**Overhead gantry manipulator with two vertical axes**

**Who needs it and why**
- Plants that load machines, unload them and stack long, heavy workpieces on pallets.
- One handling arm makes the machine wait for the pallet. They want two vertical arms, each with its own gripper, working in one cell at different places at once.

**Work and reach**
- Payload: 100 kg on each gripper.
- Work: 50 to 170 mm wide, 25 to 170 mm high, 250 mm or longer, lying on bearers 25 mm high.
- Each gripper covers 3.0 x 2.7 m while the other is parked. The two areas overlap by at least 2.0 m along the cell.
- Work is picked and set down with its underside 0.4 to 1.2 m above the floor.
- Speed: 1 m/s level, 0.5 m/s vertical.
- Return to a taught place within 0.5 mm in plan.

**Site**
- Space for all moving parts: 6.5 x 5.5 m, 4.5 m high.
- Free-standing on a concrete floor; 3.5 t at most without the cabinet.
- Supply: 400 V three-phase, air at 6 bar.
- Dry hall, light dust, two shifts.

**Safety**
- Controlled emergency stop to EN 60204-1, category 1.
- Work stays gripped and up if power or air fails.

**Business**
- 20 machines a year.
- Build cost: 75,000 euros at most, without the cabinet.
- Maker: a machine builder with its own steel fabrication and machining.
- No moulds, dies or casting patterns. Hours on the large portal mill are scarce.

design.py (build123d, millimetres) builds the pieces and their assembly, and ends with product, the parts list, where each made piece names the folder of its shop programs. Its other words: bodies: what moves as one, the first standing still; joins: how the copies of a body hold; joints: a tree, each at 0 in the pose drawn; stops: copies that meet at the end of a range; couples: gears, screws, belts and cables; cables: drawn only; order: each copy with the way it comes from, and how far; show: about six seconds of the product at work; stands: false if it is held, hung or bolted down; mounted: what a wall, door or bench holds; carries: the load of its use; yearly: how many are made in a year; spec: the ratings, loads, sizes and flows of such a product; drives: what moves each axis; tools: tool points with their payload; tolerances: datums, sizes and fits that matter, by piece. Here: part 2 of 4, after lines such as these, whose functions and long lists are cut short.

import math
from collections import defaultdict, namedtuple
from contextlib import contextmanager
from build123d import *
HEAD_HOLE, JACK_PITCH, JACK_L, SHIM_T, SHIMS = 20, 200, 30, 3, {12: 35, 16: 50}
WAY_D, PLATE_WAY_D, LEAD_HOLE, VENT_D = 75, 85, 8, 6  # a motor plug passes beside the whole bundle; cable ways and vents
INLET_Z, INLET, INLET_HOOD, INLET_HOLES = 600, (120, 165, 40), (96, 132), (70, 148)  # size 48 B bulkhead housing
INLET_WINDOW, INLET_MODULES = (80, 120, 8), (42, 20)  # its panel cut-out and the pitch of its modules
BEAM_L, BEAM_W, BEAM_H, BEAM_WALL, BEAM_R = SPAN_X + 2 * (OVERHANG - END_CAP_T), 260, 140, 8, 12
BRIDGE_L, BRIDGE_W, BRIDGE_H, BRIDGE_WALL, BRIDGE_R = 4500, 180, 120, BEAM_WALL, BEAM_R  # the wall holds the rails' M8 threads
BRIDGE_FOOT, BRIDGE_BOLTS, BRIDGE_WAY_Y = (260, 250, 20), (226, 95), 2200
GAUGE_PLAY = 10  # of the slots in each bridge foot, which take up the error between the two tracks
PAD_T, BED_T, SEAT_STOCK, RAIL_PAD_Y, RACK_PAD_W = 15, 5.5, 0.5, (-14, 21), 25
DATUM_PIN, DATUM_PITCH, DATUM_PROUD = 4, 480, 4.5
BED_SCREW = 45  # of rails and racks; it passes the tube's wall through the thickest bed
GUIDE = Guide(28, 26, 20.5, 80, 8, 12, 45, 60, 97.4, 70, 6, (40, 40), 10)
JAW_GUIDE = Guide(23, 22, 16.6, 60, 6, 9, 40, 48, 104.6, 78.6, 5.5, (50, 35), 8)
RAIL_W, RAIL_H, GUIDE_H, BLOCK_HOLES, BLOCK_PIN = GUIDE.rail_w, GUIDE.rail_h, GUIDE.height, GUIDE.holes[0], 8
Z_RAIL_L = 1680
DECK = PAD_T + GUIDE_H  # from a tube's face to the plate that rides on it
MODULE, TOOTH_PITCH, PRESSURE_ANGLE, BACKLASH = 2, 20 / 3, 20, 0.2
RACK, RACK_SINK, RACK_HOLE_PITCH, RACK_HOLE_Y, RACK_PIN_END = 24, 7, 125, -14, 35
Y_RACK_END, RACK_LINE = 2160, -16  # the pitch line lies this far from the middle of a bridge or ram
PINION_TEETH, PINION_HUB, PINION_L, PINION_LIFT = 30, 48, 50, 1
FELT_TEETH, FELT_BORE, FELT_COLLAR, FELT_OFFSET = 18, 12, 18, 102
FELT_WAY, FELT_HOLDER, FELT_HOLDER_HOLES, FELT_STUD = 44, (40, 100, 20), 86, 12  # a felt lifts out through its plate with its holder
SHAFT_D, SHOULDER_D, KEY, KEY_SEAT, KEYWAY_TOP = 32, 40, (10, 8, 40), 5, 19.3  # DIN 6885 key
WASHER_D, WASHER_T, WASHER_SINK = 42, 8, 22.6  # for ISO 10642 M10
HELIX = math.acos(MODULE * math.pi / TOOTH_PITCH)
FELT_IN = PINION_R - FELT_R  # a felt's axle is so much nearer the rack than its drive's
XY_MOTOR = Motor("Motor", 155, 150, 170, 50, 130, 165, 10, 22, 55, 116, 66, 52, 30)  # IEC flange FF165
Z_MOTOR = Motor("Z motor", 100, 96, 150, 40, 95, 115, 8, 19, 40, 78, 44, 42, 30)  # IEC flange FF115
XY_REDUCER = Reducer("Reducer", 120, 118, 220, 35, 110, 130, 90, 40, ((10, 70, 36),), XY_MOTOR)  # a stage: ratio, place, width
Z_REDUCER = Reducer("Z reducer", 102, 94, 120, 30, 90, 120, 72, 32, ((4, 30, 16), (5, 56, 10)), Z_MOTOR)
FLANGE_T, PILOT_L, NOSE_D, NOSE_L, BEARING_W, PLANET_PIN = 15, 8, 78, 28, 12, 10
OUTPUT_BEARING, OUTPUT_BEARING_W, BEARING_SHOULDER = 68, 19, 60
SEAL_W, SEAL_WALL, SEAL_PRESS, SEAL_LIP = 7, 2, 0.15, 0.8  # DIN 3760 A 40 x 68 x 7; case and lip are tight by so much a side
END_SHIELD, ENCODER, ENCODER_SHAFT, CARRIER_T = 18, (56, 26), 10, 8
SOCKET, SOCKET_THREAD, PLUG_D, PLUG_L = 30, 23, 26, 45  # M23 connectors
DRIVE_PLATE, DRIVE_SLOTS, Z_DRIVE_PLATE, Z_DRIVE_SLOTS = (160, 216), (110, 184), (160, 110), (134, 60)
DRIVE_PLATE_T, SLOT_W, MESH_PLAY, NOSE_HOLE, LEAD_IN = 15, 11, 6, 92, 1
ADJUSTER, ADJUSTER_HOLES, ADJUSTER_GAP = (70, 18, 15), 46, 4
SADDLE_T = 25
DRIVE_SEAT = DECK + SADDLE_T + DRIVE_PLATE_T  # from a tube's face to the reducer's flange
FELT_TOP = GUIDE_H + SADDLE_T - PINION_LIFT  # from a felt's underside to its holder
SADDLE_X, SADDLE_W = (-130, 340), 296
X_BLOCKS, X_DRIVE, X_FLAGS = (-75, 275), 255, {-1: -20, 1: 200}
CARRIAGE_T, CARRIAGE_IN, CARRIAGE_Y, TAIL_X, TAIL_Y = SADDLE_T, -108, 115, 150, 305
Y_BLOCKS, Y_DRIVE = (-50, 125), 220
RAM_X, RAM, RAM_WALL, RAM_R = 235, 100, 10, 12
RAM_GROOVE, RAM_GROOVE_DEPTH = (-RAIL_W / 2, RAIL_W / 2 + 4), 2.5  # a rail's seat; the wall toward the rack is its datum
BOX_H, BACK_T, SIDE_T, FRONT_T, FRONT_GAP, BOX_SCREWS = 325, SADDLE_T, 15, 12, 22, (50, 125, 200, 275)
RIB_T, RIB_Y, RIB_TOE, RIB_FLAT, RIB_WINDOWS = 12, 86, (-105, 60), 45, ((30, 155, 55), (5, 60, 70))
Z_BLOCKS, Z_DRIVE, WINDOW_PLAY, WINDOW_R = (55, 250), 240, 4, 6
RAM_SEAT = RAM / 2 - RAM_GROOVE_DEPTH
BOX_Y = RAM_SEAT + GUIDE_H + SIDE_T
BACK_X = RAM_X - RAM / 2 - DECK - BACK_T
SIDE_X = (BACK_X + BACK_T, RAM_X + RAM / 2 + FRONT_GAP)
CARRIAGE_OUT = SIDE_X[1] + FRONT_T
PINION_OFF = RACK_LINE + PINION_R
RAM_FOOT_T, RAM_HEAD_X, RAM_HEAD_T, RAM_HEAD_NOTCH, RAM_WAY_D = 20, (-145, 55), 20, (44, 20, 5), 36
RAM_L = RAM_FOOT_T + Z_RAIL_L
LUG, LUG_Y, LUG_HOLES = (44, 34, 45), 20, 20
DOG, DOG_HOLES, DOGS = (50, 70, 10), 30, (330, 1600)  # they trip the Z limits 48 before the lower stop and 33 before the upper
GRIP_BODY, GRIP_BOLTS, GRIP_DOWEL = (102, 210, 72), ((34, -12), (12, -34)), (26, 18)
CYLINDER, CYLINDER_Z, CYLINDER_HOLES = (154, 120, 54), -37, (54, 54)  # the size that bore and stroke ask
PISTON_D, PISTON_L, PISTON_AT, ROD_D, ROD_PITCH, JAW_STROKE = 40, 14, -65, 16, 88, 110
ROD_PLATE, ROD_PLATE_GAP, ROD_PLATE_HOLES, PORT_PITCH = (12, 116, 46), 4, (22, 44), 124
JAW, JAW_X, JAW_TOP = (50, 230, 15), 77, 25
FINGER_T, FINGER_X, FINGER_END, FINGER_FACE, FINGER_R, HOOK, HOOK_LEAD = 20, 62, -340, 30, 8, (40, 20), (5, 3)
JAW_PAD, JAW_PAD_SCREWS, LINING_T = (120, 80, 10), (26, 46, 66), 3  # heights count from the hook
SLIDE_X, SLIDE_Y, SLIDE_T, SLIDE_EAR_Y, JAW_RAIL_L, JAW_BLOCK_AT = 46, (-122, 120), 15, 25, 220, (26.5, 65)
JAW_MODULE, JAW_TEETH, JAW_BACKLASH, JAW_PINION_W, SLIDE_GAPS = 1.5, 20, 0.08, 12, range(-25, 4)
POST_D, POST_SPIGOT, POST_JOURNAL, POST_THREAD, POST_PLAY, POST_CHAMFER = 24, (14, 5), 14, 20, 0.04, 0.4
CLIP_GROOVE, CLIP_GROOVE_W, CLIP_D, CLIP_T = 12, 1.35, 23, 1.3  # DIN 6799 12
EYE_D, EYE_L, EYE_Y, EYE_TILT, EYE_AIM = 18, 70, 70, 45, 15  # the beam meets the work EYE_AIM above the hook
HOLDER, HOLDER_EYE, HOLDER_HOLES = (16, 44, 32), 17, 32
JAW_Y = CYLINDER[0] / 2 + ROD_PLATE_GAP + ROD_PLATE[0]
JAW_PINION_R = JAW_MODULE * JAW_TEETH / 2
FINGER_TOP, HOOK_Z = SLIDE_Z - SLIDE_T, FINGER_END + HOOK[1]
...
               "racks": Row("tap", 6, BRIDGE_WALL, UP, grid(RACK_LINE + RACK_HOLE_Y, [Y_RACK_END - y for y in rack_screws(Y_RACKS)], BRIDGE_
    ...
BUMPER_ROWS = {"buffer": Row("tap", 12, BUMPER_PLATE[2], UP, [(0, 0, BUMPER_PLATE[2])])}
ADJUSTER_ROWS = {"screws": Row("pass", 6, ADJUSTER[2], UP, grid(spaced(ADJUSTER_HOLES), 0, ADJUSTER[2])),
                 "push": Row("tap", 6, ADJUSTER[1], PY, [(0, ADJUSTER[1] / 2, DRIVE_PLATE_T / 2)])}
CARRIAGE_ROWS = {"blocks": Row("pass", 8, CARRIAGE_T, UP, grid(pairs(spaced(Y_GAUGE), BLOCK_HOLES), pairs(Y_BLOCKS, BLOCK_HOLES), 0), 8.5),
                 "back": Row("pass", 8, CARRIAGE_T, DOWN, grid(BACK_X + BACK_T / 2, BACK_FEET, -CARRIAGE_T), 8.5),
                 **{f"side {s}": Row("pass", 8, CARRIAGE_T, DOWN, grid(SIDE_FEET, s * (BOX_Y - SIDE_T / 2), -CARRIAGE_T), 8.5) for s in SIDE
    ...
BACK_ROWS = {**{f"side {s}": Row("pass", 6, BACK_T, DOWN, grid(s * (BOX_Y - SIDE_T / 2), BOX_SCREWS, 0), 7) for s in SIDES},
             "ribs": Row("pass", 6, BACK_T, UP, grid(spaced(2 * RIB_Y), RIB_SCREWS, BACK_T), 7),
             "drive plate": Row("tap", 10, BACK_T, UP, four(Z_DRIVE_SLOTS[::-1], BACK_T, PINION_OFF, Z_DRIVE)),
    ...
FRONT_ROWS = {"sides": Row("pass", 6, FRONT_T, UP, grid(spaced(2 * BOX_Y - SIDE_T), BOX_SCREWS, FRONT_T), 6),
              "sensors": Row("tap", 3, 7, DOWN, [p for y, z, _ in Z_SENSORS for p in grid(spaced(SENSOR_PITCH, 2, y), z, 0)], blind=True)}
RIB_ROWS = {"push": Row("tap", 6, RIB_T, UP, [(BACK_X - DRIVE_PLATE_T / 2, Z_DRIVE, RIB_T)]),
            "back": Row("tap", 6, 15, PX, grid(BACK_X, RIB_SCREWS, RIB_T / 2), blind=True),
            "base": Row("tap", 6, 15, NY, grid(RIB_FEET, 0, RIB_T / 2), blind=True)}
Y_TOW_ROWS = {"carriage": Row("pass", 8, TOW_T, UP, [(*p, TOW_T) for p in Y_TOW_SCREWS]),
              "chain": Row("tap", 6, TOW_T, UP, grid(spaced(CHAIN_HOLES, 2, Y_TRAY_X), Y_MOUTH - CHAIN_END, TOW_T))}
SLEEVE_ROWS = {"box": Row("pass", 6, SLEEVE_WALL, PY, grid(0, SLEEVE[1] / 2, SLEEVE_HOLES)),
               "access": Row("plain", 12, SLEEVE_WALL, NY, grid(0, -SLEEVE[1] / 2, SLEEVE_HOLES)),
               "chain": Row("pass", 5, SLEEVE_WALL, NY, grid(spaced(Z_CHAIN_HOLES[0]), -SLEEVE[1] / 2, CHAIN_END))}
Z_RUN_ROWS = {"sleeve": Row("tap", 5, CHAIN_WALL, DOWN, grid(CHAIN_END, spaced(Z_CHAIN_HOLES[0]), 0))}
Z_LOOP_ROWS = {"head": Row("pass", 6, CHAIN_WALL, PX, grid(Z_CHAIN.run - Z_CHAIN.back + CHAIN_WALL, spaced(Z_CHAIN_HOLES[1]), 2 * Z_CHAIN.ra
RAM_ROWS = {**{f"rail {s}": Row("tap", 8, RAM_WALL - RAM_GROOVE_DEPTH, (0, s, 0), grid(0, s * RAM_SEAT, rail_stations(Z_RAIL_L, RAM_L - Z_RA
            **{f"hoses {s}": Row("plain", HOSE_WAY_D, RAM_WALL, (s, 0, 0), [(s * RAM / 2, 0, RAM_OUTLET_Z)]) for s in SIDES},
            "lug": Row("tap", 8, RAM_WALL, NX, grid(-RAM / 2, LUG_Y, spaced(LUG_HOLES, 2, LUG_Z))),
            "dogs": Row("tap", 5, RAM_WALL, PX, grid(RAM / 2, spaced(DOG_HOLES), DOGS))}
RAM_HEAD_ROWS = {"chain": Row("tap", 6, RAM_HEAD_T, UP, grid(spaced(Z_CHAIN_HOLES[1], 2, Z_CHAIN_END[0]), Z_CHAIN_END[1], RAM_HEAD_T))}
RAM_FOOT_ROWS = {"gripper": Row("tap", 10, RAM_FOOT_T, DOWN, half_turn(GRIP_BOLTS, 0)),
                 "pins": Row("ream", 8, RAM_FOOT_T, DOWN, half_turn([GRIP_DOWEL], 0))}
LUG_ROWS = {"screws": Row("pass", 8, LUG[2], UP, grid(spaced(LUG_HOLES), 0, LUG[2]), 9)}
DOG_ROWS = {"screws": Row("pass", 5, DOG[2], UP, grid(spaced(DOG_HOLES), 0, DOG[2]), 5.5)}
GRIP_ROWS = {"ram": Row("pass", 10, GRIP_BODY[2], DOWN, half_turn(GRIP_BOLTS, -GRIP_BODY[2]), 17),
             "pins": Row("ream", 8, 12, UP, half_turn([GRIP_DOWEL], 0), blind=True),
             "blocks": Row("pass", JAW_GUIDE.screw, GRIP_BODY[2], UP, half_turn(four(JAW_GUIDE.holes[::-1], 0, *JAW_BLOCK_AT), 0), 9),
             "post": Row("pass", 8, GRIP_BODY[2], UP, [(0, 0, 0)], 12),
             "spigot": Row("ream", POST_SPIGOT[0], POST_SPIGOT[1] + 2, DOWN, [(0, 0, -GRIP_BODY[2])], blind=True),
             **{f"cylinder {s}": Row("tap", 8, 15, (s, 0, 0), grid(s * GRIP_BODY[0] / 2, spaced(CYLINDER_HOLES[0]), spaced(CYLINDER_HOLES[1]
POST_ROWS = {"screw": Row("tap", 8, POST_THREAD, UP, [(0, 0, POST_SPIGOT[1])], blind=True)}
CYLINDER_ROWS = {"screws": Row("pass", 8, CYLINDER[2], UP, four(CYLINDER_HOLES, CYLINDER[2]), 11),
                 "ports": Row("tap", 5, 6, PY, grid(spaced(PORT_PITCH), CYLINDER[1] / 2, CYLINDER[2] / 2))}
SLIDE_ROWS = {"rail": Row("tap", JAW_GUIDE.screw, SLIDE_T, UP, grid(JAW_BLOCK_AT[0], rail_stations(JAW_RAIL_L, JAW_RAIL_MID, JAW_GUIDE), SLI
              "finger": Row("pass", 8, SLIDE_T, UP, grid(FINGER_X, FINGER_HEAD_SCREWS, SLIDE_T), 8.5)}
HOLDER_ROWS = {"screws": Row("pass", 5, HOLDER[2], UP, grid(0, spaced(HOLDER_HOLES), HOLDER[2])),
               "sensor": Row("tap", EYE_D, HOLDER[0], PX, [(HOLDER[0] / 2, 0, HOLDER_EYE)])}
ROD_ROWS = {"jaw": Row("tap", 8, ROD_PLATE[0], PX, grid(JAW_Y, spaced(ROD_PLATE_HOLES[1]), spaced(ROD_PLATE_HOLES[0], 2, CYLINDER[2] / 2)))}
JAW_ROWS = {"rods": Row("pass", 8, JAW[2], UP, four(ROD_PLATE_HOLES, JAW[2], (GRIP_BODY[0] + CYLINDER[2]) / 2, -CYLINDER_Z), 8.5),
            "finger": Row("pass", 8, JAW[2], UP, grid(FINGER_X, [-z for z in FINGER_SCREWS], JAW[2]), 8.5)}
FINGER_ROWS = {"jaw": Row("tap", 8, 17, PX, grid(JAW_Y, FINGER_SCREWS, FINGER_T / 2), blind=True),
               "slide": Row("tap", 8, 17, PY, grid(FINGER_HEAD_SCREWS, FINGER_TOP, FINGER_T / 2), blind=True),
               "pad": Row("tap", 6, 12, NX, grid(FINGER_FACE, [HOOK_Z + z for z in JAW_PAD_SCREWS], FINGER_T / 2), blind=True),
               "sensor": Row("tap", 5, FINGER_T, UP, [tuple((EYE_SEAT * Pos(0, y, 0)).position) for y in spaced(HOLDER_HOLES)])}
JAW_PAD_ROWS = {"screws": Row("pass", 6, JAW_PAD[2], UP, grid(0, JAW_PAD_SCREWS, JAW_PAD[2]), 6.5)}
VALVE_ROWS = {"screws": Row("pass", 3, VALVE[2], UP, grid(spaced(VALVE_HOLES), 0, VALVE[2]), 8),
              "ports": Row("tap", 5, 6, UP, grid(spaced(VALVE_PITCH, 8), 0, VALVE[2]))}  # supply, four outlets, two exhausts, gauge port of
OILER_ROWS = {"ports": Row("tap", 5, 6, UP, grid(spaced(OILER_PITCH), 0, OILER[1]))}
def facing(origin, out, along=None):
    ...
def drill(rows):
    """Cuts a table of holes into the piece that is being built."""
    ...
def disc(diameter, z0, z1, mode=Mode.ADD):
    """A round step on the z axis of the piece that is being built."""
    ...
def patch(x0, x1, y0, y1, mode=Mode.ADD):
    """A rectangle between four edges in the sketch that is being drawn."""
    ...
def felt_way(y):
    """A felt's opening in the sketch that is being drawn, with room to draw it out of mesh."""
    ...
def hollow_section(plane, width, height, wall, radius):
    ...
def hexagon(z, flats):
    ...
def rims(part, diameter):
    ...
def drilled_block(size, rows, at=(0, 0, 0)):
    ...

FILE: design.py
def make_stop_pad():
    return drilled_block((STOP_PAD_L, STOP[1], PAD_T), STOP_PAD_ROWS, (STOP[0] / 2, 0, 0))


def make_end_stop():
    return drilled_block(STOP, STOP_ROWS, (STOP[0] / 2, 0, 0))


def make_sensor_rail():
    return drilled_block(SENSOR_RAIL, SENSOR_RAIL_ROWS)


def flag(blade, legs, rows):
    """Drawn as seen from outside, so that x runs against the places along its plate's edge."""
    end = -SADDLE_T / 2 - DECK - SENSOR_DROP + 2
    with BuildPart() as plate:
        with BuildSketch() as outline:
            patch(-blade[0], -blade[1], end, end + FLAG_BLADE)
            for leg in legs:
                patch(*spaced(FLAG_LEG, 2, -leg), end, 10)
            fillet(outline.vertices(), 3)
        extrude(amount=FLAG_T)
        drill(rows)
    return plate.part


def make_sensor_flag():
    return flag(X_BLADE, [0], X_FLAG_ROWS)


def make_carriage_flag():
    return flag(Y_BLADE, Y_FLAG_LEGS, Y_FLAG_ROWS)


def striker(length):
    with BuildPart() as bar:
        extrude(hexagon(0, STRIKER_FLATS), length)
        drill(STRIKER_ROWS)
    return bar.part


def make_x_striker():
    return striker(X_STRIKER)


def make_y_striker():
    return striker(Y_STRIKER)


def make_tray_bracket():
    with BuildPart() as bracket:
        with BuildSketch(Plane.XZ) as section:
            patch(0, TRAY_OFF + TRAY_W / 2, 0, BRACKET_T)
            patch(0, BRACKET_T, 0, BRACKET_H)
            fillet(section.vertices().sort_by_distance((BRACKET_T, BRACKET_T))[0], BRACKET_R)
            fillet(section.vertices().sort_by_distance((0, 0))[0], BRACKET_R + BRACKET_T)
        extrude(amount=BRACKET_W / 2, both=True)
        drill(BRACKET_ROWS)
    return bracket.part


def tray(span, width, rows):
    with BuildPart() as channel:
        with BuildSketch(Plane.YZ.offset(span[0])):
            with Locations((0, TRAY_H)):
                RectangleRounded(width, 2 * TRAY_H, 2 * TRAY_T)
                RectangleRounded(width - 2 * TRAY_T, 2 * (TRAY_H - TRAY_T), TRAY_T, mode=Mode.SUBTRACT)
            patch(-width, width, 0, TRAY_H, Mode.INTERSECT)
        extrude(amount=span[1] - span[0])
        drill(rows)
    return channel.part


def make_x_tray():
    return tray(X_TRAYS[0], TRAY_W, X_TRAY_ROWS[0])


def make_x_middle_tray():
    return tray(X_TRAYS[1], TRAY_W, X_TRAY_ROWS[1])


def make_x_end_tray():
    return tray(X_TRAYS[2], TRAY_W, X_TRAY_ROWS[2])


def make_y_tray():
    return tray(Y_TRAYS[0], TRAY_W, Y_TRAY_ROWS[0])


def make_y_end_tray():
    return tray(Y_TRAYS[1], TRAY_W, Y_TRAY_ROWS[1])


def make_lead_channel():
    return tray(CHANNEL_X, CHANNEL_W, {})


# ---------------------------------------------------------------- made pieces: bridge and drives
def make_saddle():
    with BuildPart() as plate:
        with BuildSketch() as outline:
            patch(*SADDLE_X, -SADDLE_W / 2, SADDLE_W / 2)
            fillet(outline.vertices(), 6)
            with Locations((X_DRIVE, 0)):
                Circle(NOSE_HOLE / 2, mode=Mode.SUBTRACT)
            with Locations((X_DRIVE - FELT_OFFSET, 0)):  # the rack lies on either side, as the bridge is turned
                SlotCenterToCenter(2 * FELT_IN, FELT_WAY, rotation=90, mode=Mode.SUBTRACT)
        extrude(amount=SADDLE_T)
        chamfer(rims(plate, NOSE_HOLE)[-1], LEAD_IN)
        drill(SADDLE_ROWS)
    return plate.part


def make_bridge_tube():
    with BuildPart() as tube:
        extrude(hollow_section(Plane.XZ.shift_origin((0, 0, BRIDGE_H / 2)), BRIDGE_W, BRIDGE_H, BRIDGE_WALL, BRIDGE_R), BRIDGE_L / 2, both=True)
        drill(BRIDGE_ROWS)
    return tube.part


def make_bridge_foot():
    with BuildPart() as plate:
        with BuildSketch():
            Rectangle(*BRIDGE_FOOT[:2])
            with GridLocations(*BRIDGE_BOLTS, 2, 3):
                SlotCenterToCenter(GAUGE_PLAY, CLEARANCE[12], rotation=90, mode=Mode.SUBTRACT)
        extrude(amount=BRIDGE_FOOT[2])
        drill(BRIDGE_FOOT_ROWS)
    return plate.part


def make_bumper_arm():
    with BuildPart() as tube:
        start = BUMPER_X[0] + BUMPER_PLATE[2]
        extrude(hollow_section(Plane.YZ.offset(start), BUMPER, BUMPER, BUMPER_WALL, BUMPER_R), BUMPER_X[1] - start)
    return tube.part


def make_bumper_plate():
    return drilled_block(BUMPER_PLATE, BUMPER_ROWS, (BUMPER_PLATE_MID, 0, 0))


def drive_plate(size, slots, reducer):
    """Carries a reducer by its pilot; the slots let the push screw set the mesh."""
    with BuildPart() as plate:
        with BuildSketch():
            RectangleRounded(*size, 6)
            Circle(reducer.pilot / 2, mode=Mode.SUBTRACT)
            with GridLocations(*slots, 2, 2):
                SlotCenterToCenter(MESH_PLAY, SLOT_W, rotation=90, mode=Mode.SUBTRACT)
        extrude(amount=DRIVE_PLATE_T)
        chamfer(rims(plate, reducer.pilot)[-1], LEAD_IN)
        drill(drive_plate_holes(reducer))
    return plate.part


def make_drive_plate():
    return drive_plate(DRIVE_PLATE, DRIVE_SLOTS, XY_REDUCER)


def make_z_drive_plate():
    return drive_plate(Z_DRIVE_PLATE, Z_DRIVE_SLOTS, Z_REDUCER)


def make_mesh_adjuster():
    return drilled_block(ADJUSTER, ADJUSTER_ROWS)


def make_felt_holder():
    return drilled_block(FELT_HOLDER, FELT_HOLDER_ROWS)


def make_pinion_washer():
    with BuildPart() as washer:
        disc(WASHER_D, -WASHER_T, 0)
        chamfer(rims(washer, WASHER_D)[-1], LEAD_IN)
        CounterSinkHole(CLEARANCE[10] / 2, WASHER_SINK / 2, counter_sink_angle=90)
    return washer.part


def tow_arm(mouth):
    line = BEAM_W / 2 + TRAY_OFF
    with BuildPart() as arm:
        with BuildSketch() as outline:
            patch(TOW_X - TOW_W / 2, TOW_X + TOW_W / 2, TOW_SCREWS[0] - 15, line)
            patch(TOW_X - TOW_W / 2, mouth, line - TOW_W / 2, line + TOW_W / 2)
            patch(mouth, mouth + 2 * CHAIN_END, line - X_CHAIN.width / 2, line + X_CHAIN.width / 2)
            fillet(outline.vertices(), 6)
        extrude(amount=TOW_T)
        drill(tow_arm_holes(mouth))
    return arm.part


def make_long_tow_arm():
    return tow_arm(X_MOUTH[-1])


def make_short_tow_arm():
    return tow_arm(X_MOUTH[1])


# ---------------------------------------------------------------- made pieces: carriage
def make_carriage_plate():
    half, rail = RAM / 2 + WINDOW_PLAY, RAM_SEAT + RAIL_H + WINDOW_PLAY
    with BuildPart() as plate:
        with BuildSketch() as outline:
            patch(CARRIAGE_IN, CARRIAGE_OUT, -CARRIAGE_Y, CARRIAGE_Y)
            patch(CARRIAGE_IN, TAIL_X, 0, TAIL_Y)
            fillet(outline.vertices().sort_by_distance((TAIL_X, CARRIAGE_Y))[0], 12)
            with Locations((PINION_OFF, Y_DRIVE)):
                Circle(NOSE_HOLE / 2, mode=Mode.SUBTRACT)
            felt_way(Y_DRIVE - FELT_OFFSET)
        extrude(amount=-CARRIAGE_T)
        chamfer(rims(plate, NOSE_HOLE)[-1], LEAD_IN)
        with BuildSketch() as window:  # for the ram with its dogs, rails and rack
            patch(RAM_X - half, RAM_X + half + DOG[2], -half, half)
            patch(*spaced(RAIL_W + 2 * WINDOW_PLAY, 2, RAM_X), -rail, rail)
            patch(RAM_X - half - PAD_T - RACK, RAM_X, -half, RACK_LINE + MODULE + WINDOW_PLAY)
            fillet(window.vertices(), WINDOW_R)
        extrude(amount=-CARRIAGE_T, mode=Mode.SUBTRACT)
        drill(CARRIAGE_ROWS)
    return plate.part


def make_back_plate():
    with BuildPart() as plate:
        with BuildSketch():
            patch(-BOX_Y, BOX_Y, 0, BOX_H)
            with Locations((PINION_OFF, Z_DRIVE)):
                Circle(NOSE_HOLE / 2, mode=Mode.SUBTRACT)
            felt_way(Z_DRIVE - FELT_OFFSET)
        extrude(amount=BACK_T)
        chamfer(rims(plate, NOSE_HOLE)[0], LEAD_IN)
        drill(BACK_ROWS)
    return plate.part


def side_plate(side):
    return drilled_block((SIDE_X[1] - SIDE_X[0], BOX_H, SIDE_T), side_plate_holes(side), (-side * sum(SIDE_X) / 2, BOX_H / 2, 0))


def make_chain_side_plate():
    return side_plate(-1)


def make_motor_side_plate():
    return side_plate(1)


def make_front_plate():
    return drilled_block((2 * BOX_Y, BOX_H, FRONT_T), FRONT_ROWS, (0, BOX_H / 2, 0))


def make_rib():
    with BuildPart() as rib:
        with BuildSketch():
            Polygon((RIB_TOE[0], 0), (BACK_X, 0), (BACK_X, BOX_H), (BACK_X - RIB_FLAT, BOX_H), RIB_TOE, align=None)
            for x, y, diameter in RIB_WINDOWS:
                with Locations((x, y)):
                    Circle(diameter / 2, mode=Mode.SUBTRACT)
        extrude(amount=RIB_T)
        drill(RIB_ROWS)
    return rib.part


def make_y_tow_plate():
    (x, y0), (_, y1) = Y_TOW_SCREWS
    edges = spaced(Y_CHAIN.width, 2, Y_TRAY_X)
    with BuildPart() as plate:
        with BuildSketch() as outline:
            patch(*edges, Y_MOUTH - 2 * CHAIN_END, Y_MOUTH)
            patch(edges[1] - TOW_W, edges[1], Y_MOUTH, y1 + 15)
            patch(edges[1], x + 15, y0 - 15, y1 + 15)
            fillet(outline.vertices(), 6)
        extrude(amount=TOW_T)
        drill(Y_TOW_ROWS)
    return plate.part


def make_chain_sleeve():
    with BuildPart() as tube:
        extrude(hollow_section(Plane.XY, *SLEEVE, SLEEVE_WALL, SLEEVE_R), SLEEVE_L)
        with Locations((0, SLEEVE[1] / 2, SLEEVE_OPEN)):
            Box(SLEEVE[0], 2 * SLEEVE_CUT, SLEEVE_L, align=LOW, mode=Mode.SUBTRACT)
        drill(SLEEVE_ROWS)
    return tube.part


# ---------------------------------------------------------------- made pieces: ram and gripper
def make_ram_tube():
    with BuildPart() as tube:
        extrude(hollow_section(Plane.XY.offset(RAM_FOOT_T), RAM, RAM, RAM_WALL, RAM_R), Z_RAIL_L)
        with BuildSketch():
            for s in SIDES:
                patch(*RAM_GROOVE, s * RAM_SEAT, s * RAM)
        extrude(amount=RAM_L, mode=Mode.SUBTRACT)
        drill(RAM_ROWS)
    return tube.part


def make_ram_head():
    with BuildPart() as plate:
        with BuildSketch() as outline:
            patch(-RAM / 2 - 35, RAM_HEAD_X[1], -RAM_HEAD_X[1], RAM_HEAD_X[1])
            patch(RAM_HEAD_X[0], 0, -BUFFER_D / 2 - 5, BUFFER_D / 2 + 5)  # the tongue that lands on the buffer
            fillet(outline.vertices(), 8)
            with Locations(*[(sum(RAM_GROOVE) / 2, s * RAM_HEAD_X[1]) for s in SIDES]):  # cutter and wheel run out of the rails' seats here
                RectangleRounded(*RAM_HEAD_NOTCH, mode=Mode.SUBTRACT)
            with Locations(Z_CHAIN_END):
                Circle(RAM_WAY_D / 2, mode=Mode.SUBTRACT)
        extrude(amount=RAM_HEAD_T)
        drill(RAM_HEAD_ROWS)
    return plate.part


def make_ram_foot():
    with BuildPart() as plate:
        with BuildSketch():
            RectangleRounded(RAM, 2 * RAM_SEAT - 1, RAM_R)
        extrude(amount=RAM_FOOT_T)
        drill(RAM_FOOT_ROWS)
    return plate.part


def make_ram_lug():
    return drilled_block(LUG, LUG_ROWS)


def make_ram_dog():
    return drilled_block(DOG, DOG_ROWS)

def make_gripper_body():
    with BuildPart() as block:
        with BuildSketch():
            RectangleRounded(*GRIP_BODY[:2], 3)
        extrude(amount=-GRIP_BODY[2])
        drill(GRIP_ROWS)
        with Locations((0, 0, GRIP_ROWS["spigot"].depth - GRIP_BODY[2])):  # the drill's point
            Cone(POST_SPIGOT[0] / 2, 0, POST_SPIGOT[0] / 2 * math.tan(math.radians(20)), align=LOW, mode=Mode.SUBTRACT)
    return block.part


def slide_blank():
    with BuildPart() as slide:
        with BuildSketch() as outline:
            patch(JAW_PINION_R - JAW_MODULE, SLIDE_X, *SLIDE_Y)
            patch(SLIDE_X, FINGER_X + FINGER_T / 2, SLIDE_EAR_Y, JAW_Y - 1)
            patch(SLIDE_X - FINGER_R, SLIDE_X, JAW_Y - 1, SLIDE_Y[1], Mode.SUBTRACT)
            fillet([outline.vertices().sort_by_distance(p)[0] for p in ((SLIDE_X, SLIDE_EAR_Y), (SLIDE_X - FINGER_R, JAW_Y - 1))], FINGER_R)
        extrude(amount=SLIDE_T)
        drill(SLIDE_ROWS)
    return slide.part


def make_jaw_slide():
    """Hangs from a rail and carries a finger; the racks of the two slides mesh with one pinion, which keeps the work centred."""
    slope, pitch = math.tan(math.radians(PRESSURE_ANGLE)), math.pi * JAW_MODULE
    gap = [(JAW_PINION_R + k * JAW_MODULE, s * (pitch / 4 - k * JAW_MODULE * slope)) for s, k in ((-1, -1), (-1, 1.25), (1, 1.25), (1, -1))]
    with BuildPart() as slide:
        add(slide_blank())
        with BuildSketch(), Locations(*[(0, k * pitch) for k in SLIDE_GAPS]):
            Polygon(*gap, align=None)
        extrude(amount=SLIDE_T, mode=Mode.SUBTRACT)
    return slide.part


CLIP_Z = -JAW_GUIDE.height - JAW_PINION_W - 0.1 - CLIP_T


def make_pinion_post():
    with BuildPart() as post:
        disc(POST_SPIGOT[0] - POST_PLAY, 0, POST_SPIGOT[1])
        disc(POST_D, -JAW_GUIDE.height, 0)
        disc(POST_JOURNAL - POST_PLAY, -JAW_GUIDE.height - SLIDE_T, -JAW_GUIDE.height)
        chamfer([post.edges().filter_by(GeomType.CIRCLE).sort_by(Axis.Z)[k] for k in (0, -1)], POST_CHAMFER)
        with Locations((0, 0, CLIP_Z)):
            add(make_ring(CLIP_GROOVE, POST_D, CLIP_GROOVE_W), mode=Mode.SUBTRACT)
        drill(POST_ROWS)
    return post.part


def make_jaw_plate():
    return drilled_block(JAW, JAW_ROWS, (JAW_X, JAW[1] / 2 - JAW_TOP, 0))


def make_jaw_pad():
    """Stands on the hook and reaches across from its finger, so that the two jaws press opposite each other and don't twist the work."""
    return drilled_block(JAW_PAD, JAW_PAD_ROWS, ((FINGER_T - JAW_PAD[0]) / 2, JAW_PAD[1] / 2, 0))


def make_pad_lining():
    """Oil-proof rubber, bonded to the part of a pad that faces the other pad."""
    return drilled_block((JAW_PAD[0] - FINGER_T, JAW_PAD[1], LINING_T), {}, (-JAW_PAD[0] / 2, JAW_PAD[1] / 2, 0))


def make_finger():
    """Carries the jaw pad; its hook reaches under the work and bears the weight."""
    ledge, back, tip = JAW_TOP - JAW[1], JAW_Y + JAW[2], FINGER_FACE - HOOK[0]
    with BuildPart() as finger:
        with BuildSketch() as outline:
            Polygon((FINGER_FACE, FINGER_TOP), (FINGER_FACE, HOOK_Z), (tip + HOOK_LEAD[0], HOOK_Z), (tip, HOOK_Z - HOOK_LEAD[1]), (tip, FINGER_END), (back - 35, FINGER_END),
                    (back, FINGER_END + 35), (back, ledge - 20), (JAW_Y, ledge - 5), (JAW_Y, FINGER_TOP), align=None)
            fillet(outline.vertices().sort_by_distance((JAW_Y, ledge - 5))[0], FINGER_R)
            with Locations((FINGER_FACE, HOOK_Z + FINGER_R)):
                Circle(FINGER_R, mode=Mode.SUBTRACT)  # the hook's root radius lies behind the pad
        extrude(amount=FINGER_T)
        drill(FINGER_ROWS)
    return finger.part


def make_sensor_holder():
    return drilled_block(HOLDER, HOLDER_ROWS)


# ---------------------------------------------------------------- bought: guides and gears
def rail_section(guide, play):
    w, n, h = guide.rail_w / 2 + play, guide.waist / 2 + play, guide.rail_h
    half = [(w, -play), (w, h * 0.45), (n, h * 0.58), (n, h * 0.68), (w, h * 0.8), (w, h * 0.95 + play), (w - h * 0.05, h + play)]
    with BuildSketch(Plane.YZ) as section:
        Polygon(*half, *[(-y, z) for y, z in half[::-1]], align=None)
    return section.sketch


def make_rail(length, guide=GUIDE):
    with BuildPart() as rail:
        extrude(rail_section(guide, 0), length / 2, both=True)
        drill(rail_holes(length, guide))
    return rail.part


def make_guide_block(guide=GUIDE):
    with BuildPart() as block:
        with Locations((0, 0, guide.gap)):
            Box(guide.steel, guide.width, guide.height - guide.gap, align=LOW)
            chamfer(block.edges().filter_by(Axis.X).group_by(Axis.Z)[-1], LEAD_IN)
            Box(guide.length, guide.width - 2, guide.height - guide.gap - 2, align=LOW)  # end caps and wipers
        extrude(rail_section(guide, 0.15), guide.length, both=True, mode=Mode.SUBTRACT)
        drill(block_holes(guide))
    return block.part


def make_rack(length):
    slope, root = math.tan(math.radians(PRESSURE_ANGLE)) / math.cos(HELIX), -1.25 * MODULE
    gap = [(s * (TOOTH_PITCH / 4 + y * slope), y) for s, y in ((-1, MODULE), (-1, root), (1, root), (1, MODULE))]
    teeth = [(k * TOOTH_PITCH + x, y) for k in range(-2, round(length / TOOTH_PITCH) + 1) for x, y in gap]
    with BuildPart() as rack:
        with BuildSketch():
            Polygon((teeth[0][0], MODULE - RACK), (teeth[-1][0], MODULE - RACK), *teeth[::-1], align=None)
        extrude(amount=RACK / math.cos(HELIX), dir=(math.sin(HELIX), 0, math.cos(HELIX)))
        Box(length, 4 * RACK, 4 * RACK, align=(Align.MIN, Align.CENTER, Align.CENTER), mode=Mode.INTERSECT)
        drill(rack_holes(length))
    return rack.part


def involute_teeth(teeth, module, helix, backlash):
    """A wheel's outline as radii and angles, and its pitch radius."""
    r = teeth * module / (2 * math.cos(helix))
    base = r * math.cos(math.atan(math.tan(math.radians(PRESSURE_ANGLE)) / math.cos(helix)))
    involute = lambda radius: math.tan(a := math.acos(min(base / radius, 1))) - a
    half = lambda radius: (math.pi * r / teeth - backlash) / (2 * r) + involute(r) - involute(radius)
    radii = [r + module * k for k in (-1.25, -0.6, 0, 0.5, 1)]
    flanks = [(radius, -half(radius)) for radius in radii] + [(radius, half(radius)) for radius in radii[::-1]]
    return [(radius, a + 2 * math.pi * k / teeth) for k in range(teeth) for radius, a in flanks], r


def make_jaw_pinion():
    with BuildPart() as pinion:
        with BuildSketch():
            Polygon(*[(radius * math.cos(a), radius * math.sin(a)) for radius, a in involute_teeth(JAW_TEETH, JAW_MODULE, 0, JAW_BACKLASH)[0]], align=None)
            Circle(POST_JOURNAL / 2, mode=Mode.SUBTRACT)
        extrude(amount=-JAW_PINION_W)
    return pinion.part


def helical_wheel(teeth):
    """Involute teeth as wide as the rack; at z = 0 one of them points to -y."""
    outline, r = involute_teeth(teeth, MODULE, HELIX, BACKLASH)
    with BuildPart() as wheel:
        for z in spaced(RACK / 3, 4, RACK / 2):
            twist = z * math.tan(HELIX) / r
            with BuildSketch(Plane.XY.offset(z)):
                Polygon(*[(radius * math.sin(a + twist), -radius * math.cos(a + twist)) for radius, a in outline], align=None)
        loft(ruled=True)
    return wheel.part


def make_pinion():
    with BuildPart() as pinion:
        add(helical_wheel(PINION_TEETH))
        disc(PINION_HUB, RACK, PINION_L)
        disc(SHAFT_D, 0, PINION_L, Mode.SUBTRACT)
        chamfer(rims(pinion, SHAFT_D)[-1], LEAD_IN)
        Box(KEYWAY_TOP, KEY[0], PINION_L, align=(Align.MIN, Align.CENTER, Align.MIN), mode=Mode.SUBTRACT)
    return pinion.part


def make_felt_pinion():
    with BuildPart() as wheel:
        add(helical_wheel(FELT_TEETH))
        disc(FELT_BORE, 0, RACK, Mode.SUBTRACT)
    return wheel.part


def make_felt_axle():
    with BuildPart() as axle:
        disc(FELT_COLLAR, -4, -0.2)
        disc(FELT_BORE - 0.1, -1, FELT_TOP)
        extrude(hexagon(RACK + 0.2, FELT_COLLAR - 1), FELT_TOP - RACK - 0.2)
        disc(10, FELT_TOP, FELT_TOP + FELT_STUD)
        disc(3, RACK / 2, FELT_TOP + FELT_STUD, Mode.SUBTRACT)  # oil way
        with Locations((0, 0, RACK / 2 + 2)):
            Cylinder(1, FELT_BORE, rotation=(90, 0, 0), mode=Mode.SUBTRACT)
    return axle.part


def make_key():
    with BuildPart() as key:
        with BuildSketch(Plane.YZ.offset(SHAFT_D / 2 - KEY_SEAT)):
            with Locations((0, PINION_Z + PINION_L / 2)):
                SlotOverall(KEY[2], KEY[0], rotation=90)
        extrude(amount=KEY[1])
    return key.part


# ---------------------------------------------------------------- bought: reducers and motors; z = 0 is the mounting face
PINION_Z = PAD_T + PINION_LIFT - DRIVE_SEAT


def output_bearings(reducer):
    """One behind the seal, one against the planet carrier."""
    return -NOSE_L + SEAL_W + 1, reducer.stages[0][1] - CARRIER_T - 1 - OUTPUT_BEARING_W


def make_ring(bore, outside, width):
    with BuildPart() as ring:
        disc(outside, 0, width)
        disc(bore, 0, width, Mode.SUBTRACT)
    return ring.part


def make_bearing(bore, outside, width=BEARING_W):
    """Seals or cage lie back between its rings."""
    with BuildPart() as bearing:
        with BuildSketch(Plane.XZ):
            patch(bore / 2 + 0.03, outside / 2, 0, width)
            with Locations(*[((bore + outside) / 4, z) for z in (0, width)]):
                Rectangle((outside - bore) / 4, 2, mode=Mode.SUBTRACT)
        revolve(axis=Axis.Z)
    return bearing.part


def make_shaft_seal():
    shaft, case = SHOULDER_D / 2, OUTPUT_BEARING / 2 + SEAL_PRESS
    with BuildPart() as seal:
        with BuildSketch(Plane.XZ):
            Polygon((shaft + 1, 0), (case, 0), (case, SEAL_W), (shaft + 0.5, SEAL_W), (shaft - SEAL_LIP, SEAL_W - 1), (shaft - SEAL_LIP, SEAL_W / 2), align=None)
            patch(shaft + SEAL_WALL + 1, case - SEAL_WALL, SEAL_WALL, SEAL_W, Mode.SUBTRACT)
        revolve(axis=Axis.Z)
    return seal.part


def stage_sizes(reducer, stage):
    """Pitch diameters of sun and planet, and the planets' orbit."""
    sun = reducer.ring / (reducer.stages[stage][0] - 1)
    return sun, (reducer.ring - sun) / 2, (reducer.ring + sun) / 4


def hub_start(reducer):
    return reducer.length - reducer.motor.shaft_l - 8


def make_reducer_housing(reducer):
    motor, (_, z, width), (front, rear) = reducer.motor, reducer.stages[-1], output_bearings(reducer)
    with BuildPart() as housing:
        disc(NOSE_D, -NOSE_L, 0)
        disc(reducer.pilot - 0.04, -PILOT_L, 0)
        disc(reducer.body, 0, reducer.length)
        for side, start, height in ((reducer.flange, 0, FLANGE_T), (motor.flange, reducer.length - reducer.adapter, reducer.adapter)):
            with BuildSketch(Plane.XY.offset(start)):
                RectangleRounded(side, side, side / 10)
            extrude(amount=height)
        chamfer(rims(housing, reducer.pilot - 0.04)[0], LEAD_IN)
        disc(BEARING_SHOULDER, front, rear, Mode.SUBTRACT)
        disc(OUTPUT_BEARING, -NOSE_L, front + OUTPUT_BEARING_W, Mode.SUBTRACT)
        disc(OUTPUT_BEARING, rear, rear + OUTPUT_BEARING_W, Mode.SUBTRACT)
        disc(reducer.ring, rear + OUTPUT_BEARING_W, z + width + 2, Mode.SUBTRACT)  # the ring gear's pitch circle
        disc(reducer.hub + 22, z, reducer.length, Mode.SUBTRACT)
        disc(motor.pilot, reducer.length - 5, reducer.length, Mode.SUBTRACT)
        x, _, level = clamp_holes(reducer)["screw"].at[0]
        with Locations(facing((x, motor.flange / 2, level), PY)):
            Hole(5, motor.flange / 2)  # a key reaches the input clamp here
        drill(reducer_holes(reducer))
    return housing.part


def planet_carrier(reducer, stage):
    _, z, width = reducer.stages[stage]
    with BuildPart() as carrier:
        disc(reducer.ring - 6, z - CARRIER_T, z)
        with PolarLocations(stage_sizes(reducer, stage)[2], 3):
            disc(PLANET_PIN, z, z + width)
    return carrier.part


def make_output_shaft(reducer):
    with BuildPart() as shaft:
        add(planet_carrier(reducer, 0))
        disc(SHOULDER_D, PINION_Z + PINION_L, reducer.stages[0][1] - CARRIER_T)
        disc(SHAFT_D, PINION_Z + 1, 0)
        chamfer(rims(shaft, SHAFT_D)[0], LEAD_IN)
        disc(10, PINION_Z, PINION_Z + 23, Mode.SUBTRACT)
        add(make_key(), mode=Mode.SUBTRACT)
    return shaft.part


def make_first_carrier(reducer):
    with BuildPart() as carrier:
        add(planet_carrier(reducer, 1))
        disc(stage_sizes(reducer, 0)[0], reducer.stages[0][1] + 0.2, reducer.stages[1][1])
    return carrier.part


def make_planet(reducer, stage):
    return make_ring(PLANET_PIN, stage_sizes(reducer, stage)[1] - 0.3, reducer.stages[stage][2])


def make_sun_shaft(reducer):
    with BuildPart() as sun:
        disc(stage_sizes(reducer, -1)[0], reducer.stages[-1][1] + 0.2, hub_start(reducer))
        disc(reducer.hub, hub_start(reducer), reducer.length - 8)
        disc(reducer.hub + 14, reducer.length - 24, reducer.length - 8)  # clamp ring
        disc(reducer.motor.shaft, reducer.length - reducer.motor.shaft_l - 1, reducer.length, Mode.SUBTRACT)
        with Locations((reducer.hub / 2, 0, reducer.length)):
            Box(reducer.hub, 2, 32, align=HIGH, mode=Mode.SUBTRACT)
        drill(clamp_holes(reducer))
    return sun.part


def motor_section(motor, z):
    """A square with a flute down each corner for the flange screws and their key."""
    with BuildSketch(Plane.XY.offset(z)) as section:
        Rectangle(motor.body, motor.body)
        with GridLocations(motor.body, motor.body, 2, 2):
            flute = CAP_HEAD[motor.screw][0] / 2 + 1
            RectangleRounded(*(motor.body - motor.circle / math.sqrt(2) + 2 * flute,) * 2, flute, mode=Mode.SUBTRACT)
    return section.sketch


def make_motor_housing(motor):
    sockets = motor_holes(motor)["sockets"]
    with BuildPart() as housing:
        with BuildSketch():
            RectangleRounded(motor.flange, motor.flange, 5)
        extrude(amount=FLANGE_T)
        extrude(motor_section(motor, FLANGE_T), motor.length - FLANGE_T)
        disc(motor.pilot - 0.04, -3.5, 0)
        with Locations(*[facing(p, sockets.out, PY) for p in sockets.at]):
            Box(SOCKET, *((SOCKET, 14) if motor is Z_MOTOR else (42, SOCKET)), align=HIGH)
        disc(motor.bore, END_SHIELD, motor.length - END_SHIELD, Mode.SUBTRACT)
        disc(motor.bearing, END_SHIELD - BEARING_W, motor.length - END_SHIELD + BEARING_W, Mode.SUBTRACT)
        disc(motor.shaft + 1, -4, motor.length, Mode.SUBTRACT)
        drill(motor_holes(motor))
    return housing.part


def stack(motor):
    """Where the laminations begin and end."""
    return END_SHIELD + 16, motor.length - END_SHIELD - motor.brake - 16


def make_stator(motor):
    z0, z1 = stack(motor)
    with BuildPart() as stator:
        disc(motor.bore, z0, z1)
        disc(motor.bore - 10, z0 - 13, z1 + 13)  # winding heads
        disc(motor.rotor + 1.5, 0, motor.length, Mode.SUBTRACT)
    return stator.part


def make_rotor(motor):
    with BuildPart() as rotor:
        disc(motor.shaft, -motor.shaft_l, motor.length - 1)
        chamfer(rims(rotor, motor.shaft)[0], LEAD_IN)
        disc(motor.shaft + 5, END_SHIELD + 0.1, motor.length - END_SHIELD - 0.1)
        disc(motor.rotor, *stack(motor))
        disc(ENCODER_SHAFT, 0, motor.length + ENCODER[1] - 8)
    return rotor.part


def make_encoder():
    with BuildPart() as encoder:
        disc(ENCODER[0] - 12, 0, ENCODER[1] - 2)
        disc(ENCODER[0], ENCODER[1] - 2, ENCODER[1])  # its board
        disc(ENCODER_SHAFT + 0.4, 0, ENCODER[1] - 7, Mode.SUBTRACT)
    return encoder.part


def make_encoder_cap(motor):
    with BuildPart() as cap:
        extrude(motor_section(motor, 0), motor.cap)
        chamfer(cap.faces().sort_by(Axis.Z)[-1].edges(), 2)
        disc(motor.bore - 6, 0, motor.cap - 4, Mode.SUBTRACT)
    return cap.part


def make_terminal_cover():
    with BuildPart() as cover:
        Box(40, 44, 14, align=LOW)
        chamfer(cover.faces().sort_by(Axis.Z)[-1].edges(), 2)
    return cover.part


# ---------------------------------------------------------------- bought: chains, cylinders, electrics
def chain_outline(chain, inset):
    top, mouth = 2 * chain.radius + chain.height, chain.run - chain.back
    with BuildSketch(Plane.XZ) as outline:
        with Locations((chain.run, top / 2)):
            Circle(top / 2 - inset)
            Circle(top / 2 - chain.height + inset, mode=Mode.SUBTRACT)
        patch(0, chain.run, 0, top, Mode.SUBTRACT)
        patch(0, chain.run, inset, chain.height - inset)
        patch(mouth, chain.run, top - chain.height + inset, top - inset)
    return outline.sketch


def make_energy_chain(chain, fixed):
    """A closed chain, parted into the run that lies still and the loop that travels with the axis."""
    skin = CHAIN_SKIN + CHAIN_PLAY * fixed
    with BuildPart() as duct:
        extrude(chain_outline(chain, 0), chain.width / 2, both=True)
        if chain is Z_CHAIN:  # flanged end link
            with Locations((chain.run - chain.back + CHAIN_WALL / 2, 0, 2 * chain.radius + chain.height / 2)):
                Box(CHAIN_WALL, Z_CHAIN_HOLES[1] + 18, chain.height)
        extrude(chain_outline(chain, CHAIN_WALL), chain.width / 2 - CHAIN_WALL, both=True, mode=Mode.SUBTRACT)
        with Locations((chain.run, 0, 2 * chain.radius + chain.height)):  # the seam where the bend begins
            Box(2 * CHAIN_SEAM, chain.width, 2 * CHAIN_SEAM, mode=Mode.SUBTRACT)
        drill(Z_RUN_ROWS | Z_LOOP_ROWS if chain is Z_CHAIN else chain_holes(chain))
        Box(4 * chain.run, chain.width - 2 * skin, 2 * (chain.height - skin), mode=Mode.INTERSECT if fixed else Mode.SUBTRACT)
        if not fixed:
            Box(4 * chain.run, 2 * chain.width, 2 * CHAIN_PLAY, mode=Mode.SUBTRACT)
    return duct.part


def make_cylinder_body():
    with BuildPart() as barrel:
        Box(*CYLINDER, align=LOW)
        chamfer(barrel.edges().filter_by(Axis.X), 2)
        with Locations(facing((0, 0, CYLINDER[2] / 2), PX, PY)):
            disc(PISTON_D, PISTON_AT, PISTON_AT + PISTON_L + JAW_STROKE, Mode.SUBTRACT)
            disc(ROD_D + 0.1, 0, CYLINDER[0], Mode.SUBTRACT)
            with GridLocations(ROD_PITCH, 0, 2, 1):
                disc(ROD_D + 0.1, -CYLINDER[0], CYLINDER[0], Mode.SUBTRACT)
        drill(CYLINDER_ROWS)
    return barrel.part


def make_cylinder_rods():
    with BuildPart() as rods:
        with Locations((JAW_Y - ROD_PLATE[0] / 2, 0, CYLINDER[2] / 2)):
            Box(*ROD_PLATE)
        with Locations(facing((0, 0, CYLINDER[2] / 2), PX, PY)):
            disc(PISTON_D - 0.1, PISTON_AT, PISTON_AT + PISTON_L)
            disc(ROD_D, PISTON_AT, JAW_Y)
            with GridLocations(ROD_PITCH, 0, 2, 1):
                disc(ROD_D, -CYLINDER[0] / 2, JAW_Y)
        drill(ROD_ROWS)
    return rods.part


def make_screw_in(diameter, length, thread, thread_l, bore=0):
    """A round plug, fitting or cartridge that stands on z = 0 with its thread below."""
    with BuildPart() as part:
        disc(diameter, 0, length)
        chamfer(rims(part, diameter)[-1], min(diameter, length) / 8)
        disc(thread, -thread_l, 0)
        if bore:
            disc(bore, -thread_l, length, Mode.SUBTRACT)
    return part.part


def make_lubricator():
    with BuildPart() as cartridge:
        add(make_screw_in(*OILER, 10, 15))
        drill(OILER_ROWS)
    return cartridge.part


def make_buffer(diameter=BUFFER_D, height=BUFFER_H):
    with BuildPart() as pad:
        disc(diameter, BUFFER_PLATE, height)
        chamfer(rims(pad, diameter)[-1], 4)
    return pad.part


def make_shim_pack(size):
    with BuildPart() as pack:
        with BuildSketch():
            RectangleRounded(SHIMS[size], SHIMS[size], 3)
            with Locations((SHIMS[size] / 2, 0)):
                SlotCenterToCenter(SHIMS[size], size + 1, mode=Mode.SUBTRACT)
        extrude(amount=SHIM_T)
    return pack.part


def make_grommet(hole, wall, bore):
    with BuildPart() as grommet:
        disc(hole + BUSH_PRESS * (hole != WAY_D), -wall, 0)
        disc(hole + 4, 0, 2)
        if hole == WAY_D:  # the smaller ones are push-in bushes without an inner lip
            disc(hole + 4, -wall - 2, -wall)
        disc(bore, -wall - 2, 2, Mode.SUBTRACT)
    return grommet.part


def make_earth_lug():
    diameter, end = EARTH_BARREL
    with BuildPart() as lug:
        with BuildSketch():
            RectangleRounded(*EARTH_PALM[:2], 3)
        extrude(amount=EARTH_PALM[2])
        Hole(CLEARANCE[6] / 2)
        with Locations(facing((0, 0, diameter / 2 + 0.2), PX)):
            disc(diameter, EARTH_PALM[0] / 2 - 2, end)
    return lug.part


def make_base_connector():
    width, length, height = INLET
    with BuildPart() as housing:
        with BuildSketch():
            RectangleRounded(width, length, 8)
        extrude(amount=5)
        with BuildSketch():
            RectangleRounded(*INLET_HOOD, 8)
        extrude(amount=height)
        Box(INLET_HOOD[0] - 8, INLET_HOOD[1] - 8, height / 2, align=LOW, mode=Mode.SUBTRACT)
        with Locations((0, 0, height)), GridLocations(*INLET_MODULES, 2, 6):  # power, encoder, signal and air modules
            Box(34, 15, 12, align=HIGH, mode=Mode.SUBTRACT)
        drill(INLET_ROWS)
    return housing.part


def make_valve():
    with BuildPart() as valve:
        Box(*VALVE, align=LOW)
        with Locations((0, 0, 2)):
            Box(VALVE[0] + 2 * VALVE_COIL, VALVE[1] - 2, VALVE[2] - 4, align=LOW)
        drill(VALVE_ROWS)
    return valve.part


def make_barrel_sensor():
    with BuildPart() as barrel:
        disc(EYE_D, -EYE_L / 2, EYE_L / 2)
        extrude(hexagon(0, 24), 4)  # lock nut
    return barrel.part


# ---------------------------------------------------------------- bought: fasteners
def make_cap_screw(size, length):
    with BuildPart() as screw:
        disc(CAP_HEAD[size][0], 0, size)
        disc(size, -length, 0)
        extrude(hexagon(size, CAP_HEAD[size][1]), -size / 2, mode=Mode.SUBTRACT)
    return screw.part


def make_button_screw(size, length):
    diameter, height, key = BUTTON_HEAD[size]
    with BuildPart() as screw:
        Cone(diameter / 2, size / 2, height, align=LOW)
        disc(size, -length, 0)
        extrude(hexagon(height, key), -0.7 * height, mode=Mode.SUBTRACT)
    return screw.part


def make_end_screw():
    with BuildPart() as screw:  # ISO 10642 M10 x 25
        Cone(5, 11.2, 6.2, align=HIGH)
        disc(10, -25, 0)
        extrude(hexagon(0, 6), -4, mode=Mode.SUBTRACT)
    return screw.part


def make_head_bolt():
    with BuildPart() as bolt:  # ISO 4017 M16 x 45
        extrude(hexagon(0, 24), 10)
        disc(16, -45, 0)
    return bolt.part


def make_striker_stud():
    with BuildPart() as rod:
        disc(10, -STRIKER_STUD, 0)
    return rod.part


def make_nut():
    with BuildPart() as nut:  # ISO 4032 M6
        extrude(hexagon(0, 10), 5.2)
        Hole(3)
    return nut.part


def make_clip():
    with BuildPart() as clip:
        with BuildSketch():
            Circle(CLIP_D / 2)
            Circle(CLIP_GROOVE / 2, mode=Mode.SUBTRACT)
            patch(0, CLIP_D, *spaced(0.85 * CLIP_GROOVE), Mode.SUBTRACT)
        extrude(amount=CLIP_T)
    return clip.part


def make_dowel(diameter, length):
    with BuildPart() as pin:
        disc(diameter, 0, length)
        chamfer(rims(pin, diameter), 0.6)
    return pin.part


# ---------------------------------------------------------------- placing, in the order of assembly
PLACES, BODIES, STANDARD = defaultdict(list), defaultdict(list), {}
JOINS, JOINTS, STOPS, COUPLES, DRIVES, TOOLS, CABLES = [], [], [], [], [], [], []
BENCHES = [[]]  # the order of assembly, and above it the groups that are being built aside
ENDS = {}  # where cables and hoses end, z pointing along them
MEETS = {}  # buffers, and what runs against them
NUMBER = {-1: 1, 1: 2}  # of the bridge on that side


def point(frame, at=(0, 0, 0)):
    return (frame * Pos(*at)).position


def way(frame, direction=UP):
    return point(frame, direction) - point(frame)


def listed(vector):
    return [round(v, 5) + 0 for v in vector]


def put(piece, frame, body):
    PLACES[piece].append(frame)
    BODIES[body].append(f"{piece}-{len(PLACES[piece])}")
    return BODIES[body][-1]


def step(names, direction, travel):
    BENCHES[-1].append({"put": names, "from": listed(direction), "travel": travel})


def fit(piece, frame, body, direction=UP, travel=60, weld=()):
    name = put(piece, frame, body)
    step([name], way(frame, direction), travel)
    JOINS.extend([name, other, "weld"] for other in weld)  # MAG fillet welds, stitched along the ram's pad and the lead channel
    return name


@contextmanager
def aside(name, direction=UP, travel=300, path=None):
    BENCHES.append([])
    yield
    steps = BENCHES.pop()
    BENCHES[-1].append({"group": name, "steps": steps})
    if path:
        BENCHES[-1].append({"put": ["@" + name], "path": [listed(move) for move in path]})
    else:
        step(["@" + name], direction, travel)


def seats(frame, row):
    return [frame * facing(p, row.out) * Pos(0, 0, -row.sink) for p in row.at]


def screw_name(size, length, button=False):
    name = f"{'Button' if button else 'Cap'} screw M{size}x{length}"
    STANDARD[name] = f"{'ISO7380' if button else 'ISO4762'} M{size}x{length}"
    return name


def fasten(frame, row, length, body, button=False, washer=False, piece=None):
    places = seats(frame, row)
    if washer:
        step([put(f"Washer M{row.size}", at, body) for at in places], way(frame, row.out), 20)
        places = [at * Pos(0, 0, FLAT_WASHER[row.size][2]) for at in places]
    step([put(piece or screw_name(row.size, length, button), at, body) for at in places], way(frame, row.out), length + row.sink + 5)


def dowel(frame, row, length, body, tight_in, proud=0):
    piece = f"Dowel {row.size}x{length}"
    STANDARD[piece] = f"ISO2338 {row.size}x{length}"
    names = [put(piece, at * Pos(0, 0, proud - length), body) for at in seats(frame, row)]
    step(names, way(frame, row.out), length + 5)
    JOINS.extend([name, tight_in, "press"] for name in names)


def plug_in(piece, places, length, body, keys):
    step([put(piece, at, body) for at, _ in zip(places, keys)], way(places[0]), 15)
    ENDS.update({key: (body, at * Pos(0, 0, length)) for at, key in zip(places, keys)})


def fit_bush(piece, frame, row, body, wall):
    for at in seats(frame, row):
        JOINS.append([fit(piece, at, body, travel=20), wall, "press"])


def fit_earth(frame, body, key):
    """A bonding wire's lug, under a screw of its own on a spot left bare."""
    fit("Earth lug", frame, body, travel=15)
    fit(screw_name(6, 12), frame * Pos(0, 0, EARTH_PALM[2]), body, travel=20)
    ENDS[key] = (body, frame * facing((EARTH_BARREL[1], 0, EARTH_BARREL[0] / 2), PX))


def fit_buffer(frame, body, piece="Buffer"):
    names = [put(f"{piece} stud", frame, body), put(piece, frame, body)]
    step(names, way(frame), BUFFER_STUD + 3)
    return names[1]


def fit_striker(piece, frame, row, body):
    at = frame * facing(row.at[0], row.out, Vector(row.out).cross(Vector(UP)))
    fit("Striker stud", at * Pos(0, 0, STRIKER_STUD / 2), body, travel=20)
    return fit(piece, at, body, travel=20)


def fit_shims(size, frame, places, inward, body):
    """A pack at each bolt; its slot opens inward, so that it can be changed from outside."""
    step([put(f"Shim pack M{size}", frame * facing(p, UP, inward(*p)), body) for p in places], UP, 10)


def fit_cover(frame):
    fit("Hand hole cover", frame, "frame", travel=15)
    fasten(frame, COVER_ROWS["screws"], 12, "frame", button=True)


def fit_pad(name, frame, body, tube, piece=None):
    """frame: on the tube's face."""
    bed = put(f"{name} bed", frame, body)
    BENCHES[-1].append({"put": [bed], "in_place": "poured"})
    pad = fit(piece or f"{name} pad", frame * Pos(0, 0, BED_T), body)
    JOINS.extend([[bed, tube, "glue"], [pad, bed, "glue"]])
    return pad


def fit_rail_pads(axis, rail, master, second, body, tube):
    """The master rail is the one whose blocks lie against pins in the plate above."""
    pad = fit_pad(f"{axis} rail", master, body, tube)
    fit_pad(f"{axis} rail", second, body, tube, f"{axis} second rail pad")
    dowel(master * Pos(0, 0, BED_T), rail_pad_holes(rail)["datum"], 14, body, pad, DATUM_PROUD)


def fit_end_stop(frame, body):
    frame *= Pos(0, 0, PAD_T)
    fit("End stop", frame, body)
    fasten(frame, STOP_ROWS["screws"], 90, body)
    return fit_buffer(seats(frame, STOP_ROWS["buffer"])[0], body)


def fit_sensor(frame, body, key):
    fit("Proximity sensor", frame, body, travel=15)
    fasten(frame, SENSOR_ROWS["screws"], 12, body)
    ENDS[key] = (body, frame * facing((0, -SENSOR_TAIL, SENSOR[2] / 2), NY))


def fit_barrel_sensor(piece, frame, body, key):
    """It looks along -x of its holder."""
    eye = seats(frame, HOLDER_ROWS["sensor"])[0]
    with aside(key, way(frame), 40):
        fit("Sensor holder", frame, body)
        fit(piece, eye, body)
    fasten(frame, HOLDER_ROWS["screws"], 40, body)
    ENDS[key] = (body, eye * Pos(0, 0, EYE_L / 2))


def fit_sensor_rail(frame, body):
    fit("Sensor rail", frame, body, travel=15)
    fasten(frame, SENSOR_RAIL_ROWS["screws"], 12, body, button=True)


def fit_flag(piece, rows, frame, body):
    fit(piece, frame, body, travel=15)
    fasten(frame, rows["screws"], 16, body, button=True)


def fit_rail(piece, length, frame, body, blocks, screw=BED_SCREW):
    """A rail is pushed against its datum and screwed down, and its blocks, given as (body, place), are run on from its end."""
    fit(piece, frame, body)
    fasten(frame, rail_holes(length)["screws"], screw, body)
    step([put(piece.replace("rail", "block"), frame * Pos(x, 0, 0), rider) for rider, x in blocks], way(frame, NX), length / 2 + max(x for _, x in blocks) + GUIDE.length)


def fit_racks(frame, lengths, body, pad, screw=BED_SCREW):
    """Each rack is clocked parallel to the nearer rail, then dowelled at both ends."""
    racks = []
    for start, length in rack_starts(lengths):
        at = frame * Pos(start, 0, 0)
        racks.append((start, fit(f"Rack {length}", at, body)))
        fasten(at, rack_holes(length)["screws"], screw, body)
        dowel(at, rack_holes(length)["pins"], 32, body, pad)
    return racks


def fit_trays(frame, brackets, pieces, rows, body):
    """frame: on the tube's side at the height of the tray's floor, y pointing away from the tube."""
    for x in both_ways(brackets):
        at = frame * Pos(x, 0, -TRAY_T - BRACKET_T) * Rot(0, 0, 90)
        fit("Tray bracket", at, body, PX, 20)
        fasten(at, BRACKET_ROWS["wall"], 12, body, button=True)
    for turn in (0, 180):
        for piece, holes in zip(pieces, rows):
            at = frame * Pos(0, TRAY_OFF, -TRAY_T) * Rot(0, 0, turn)
            fit(piece, at, body, travel=30)
            fasten(at, holes["brackets"], 8, body, button=True)


def fit_chain(axis, chain, frame, fixed, moving):
    step([put(f"{axis} chain run", frame, fixed), put(f"{axis} chain loop", frame, moving)], way(frame, UP), 20)
    rows = chain_holes(chain)
    fasten(frame, rows["fixed"], 16, fixed)
    step([put("Nut M6", at * Pos(0, 0, -CHAIN_WALL - TRAY_T) * Rot(180, 0, 0), fixed) for at in seats(frame, rows["fixed"])], DOWN, 20)
    fasten(frame, rows["towed"], 16, moving)


def turning(name, on, frame, drive, ratio, between):
    JOINTS.append({"name": name, "type": "hinge", "on": on, "moves": name, "at": listed(point(frame)), "axis": listed(way(frame))})
    COUPLES.append({"follows": name, "drive": drive, "ratio": ratio, "between": between, "unit": True})

def fit_gearmotor(name, reducer, frame, turned, body):
    """Reducer and motor, each one unit; turned is the frame of the shafts. Gives the motor's stator and rotor, and its sockets."""
    motor, slow, fast = reducer.motor, f"{name} pinion", f"{name} rotor"
    carriers = [slow, f"{name} first stage"][:len(reducer.stages)]
    shafts = [put(f"{reducer.name} {piece}", turned, on) for piece, on in zip(("output shaft", "first carrier"), carriers)] + [put(f"{reducer.name} sun shaft", frame, fast)]
    parts = [put(f"{reducer.name} housing", frame, body), put(f"{reducer.name} seal", frame * Pos(0, 0, -NOSE_L), body),
             put(f"{reducer.name} input bearing", frame * Pos(0, 0, hub_start(reducer)), body)]
    parts += [put(f"{reducer.name} output bearing", frame * Pos(0, 0, z), body) for z in output_bearings(reducer)]
    for k, (ratio, z, _) in enumerate(reducer.stages):
        parts += [put(f"{reducer.name} {('planet', 'first planet')[k]}", turned * Rot(0, 0, 120 * n) * Pos(stage_sizes(reducer, k)[2], 0, z), carriers[k]) for n in range(3)]
        turning((carriers + [fast])[k + 1], body, frame, carriers[k], ratio, [shafts[k + 1], shafts[k]])
    step(parts + shafts, way(frame), 120)
    fasten(frame * Pos(0, 0, -DRIVE_PLATE_T), drive_plate_holes(reducer)["reducer"], 20, body)
    flange = frame * Pos(0, 0, reducer.length)
    if motor is XY_MOTOR:  # all upright motors have their sockets toward the feed columns
        flange = Pos(point(flange))
    rear = flange * Pos(0, 0, motor.length)
    by = [put(f"{motor.name} stator", flange, body), put(f"{motor.name} rotor", flange, fast)]
    parts = [put(f"{motor.name} housing", flange, body), put(f"{motor.name} encoder", rear, body), put(f"{motor.name} cap", rear, body)]
    parts += [put(f"{motor.name} bearing", flange * Pos(0, 0, z), body) for z in (END_SHIELD - BEARING_W, motor.length - END_SHIELD)]
    parts.append(put(f"{motor.name} brake", rear * Pos(0, 0, -END_SHIELD - motor.brake), body))
    if motor is Z_MOTOR:
        parts.append(put("Z motor terminal cover", rear * facing((motor.body / 2, 0, -5), PX, UP), body))
    step(parts + by, way(frame), 80)
    JOINS.append([shafts[-1], by[1], "clamp"])
    fasten(flange, motor_holes(motor)["flange"], 30, body)
    fasten(frame, clamp_holes(reducer)["screw"], 16, fast)
    return by, seats(flange, motor_holes(motor)["sockets"])


def rolled(line, along, radius):
    """A wheel in mesh at that place along the racks' pitch line."""
    return line * Pos(along, radius, PINION_LIFT) * Rot(0, 0, math.degrees((PINION_LIFT * math.tan(HELIX) - along) / radius))


def rack_at(racks, along):
    return [name for start, name in racks if start <= along][-1]
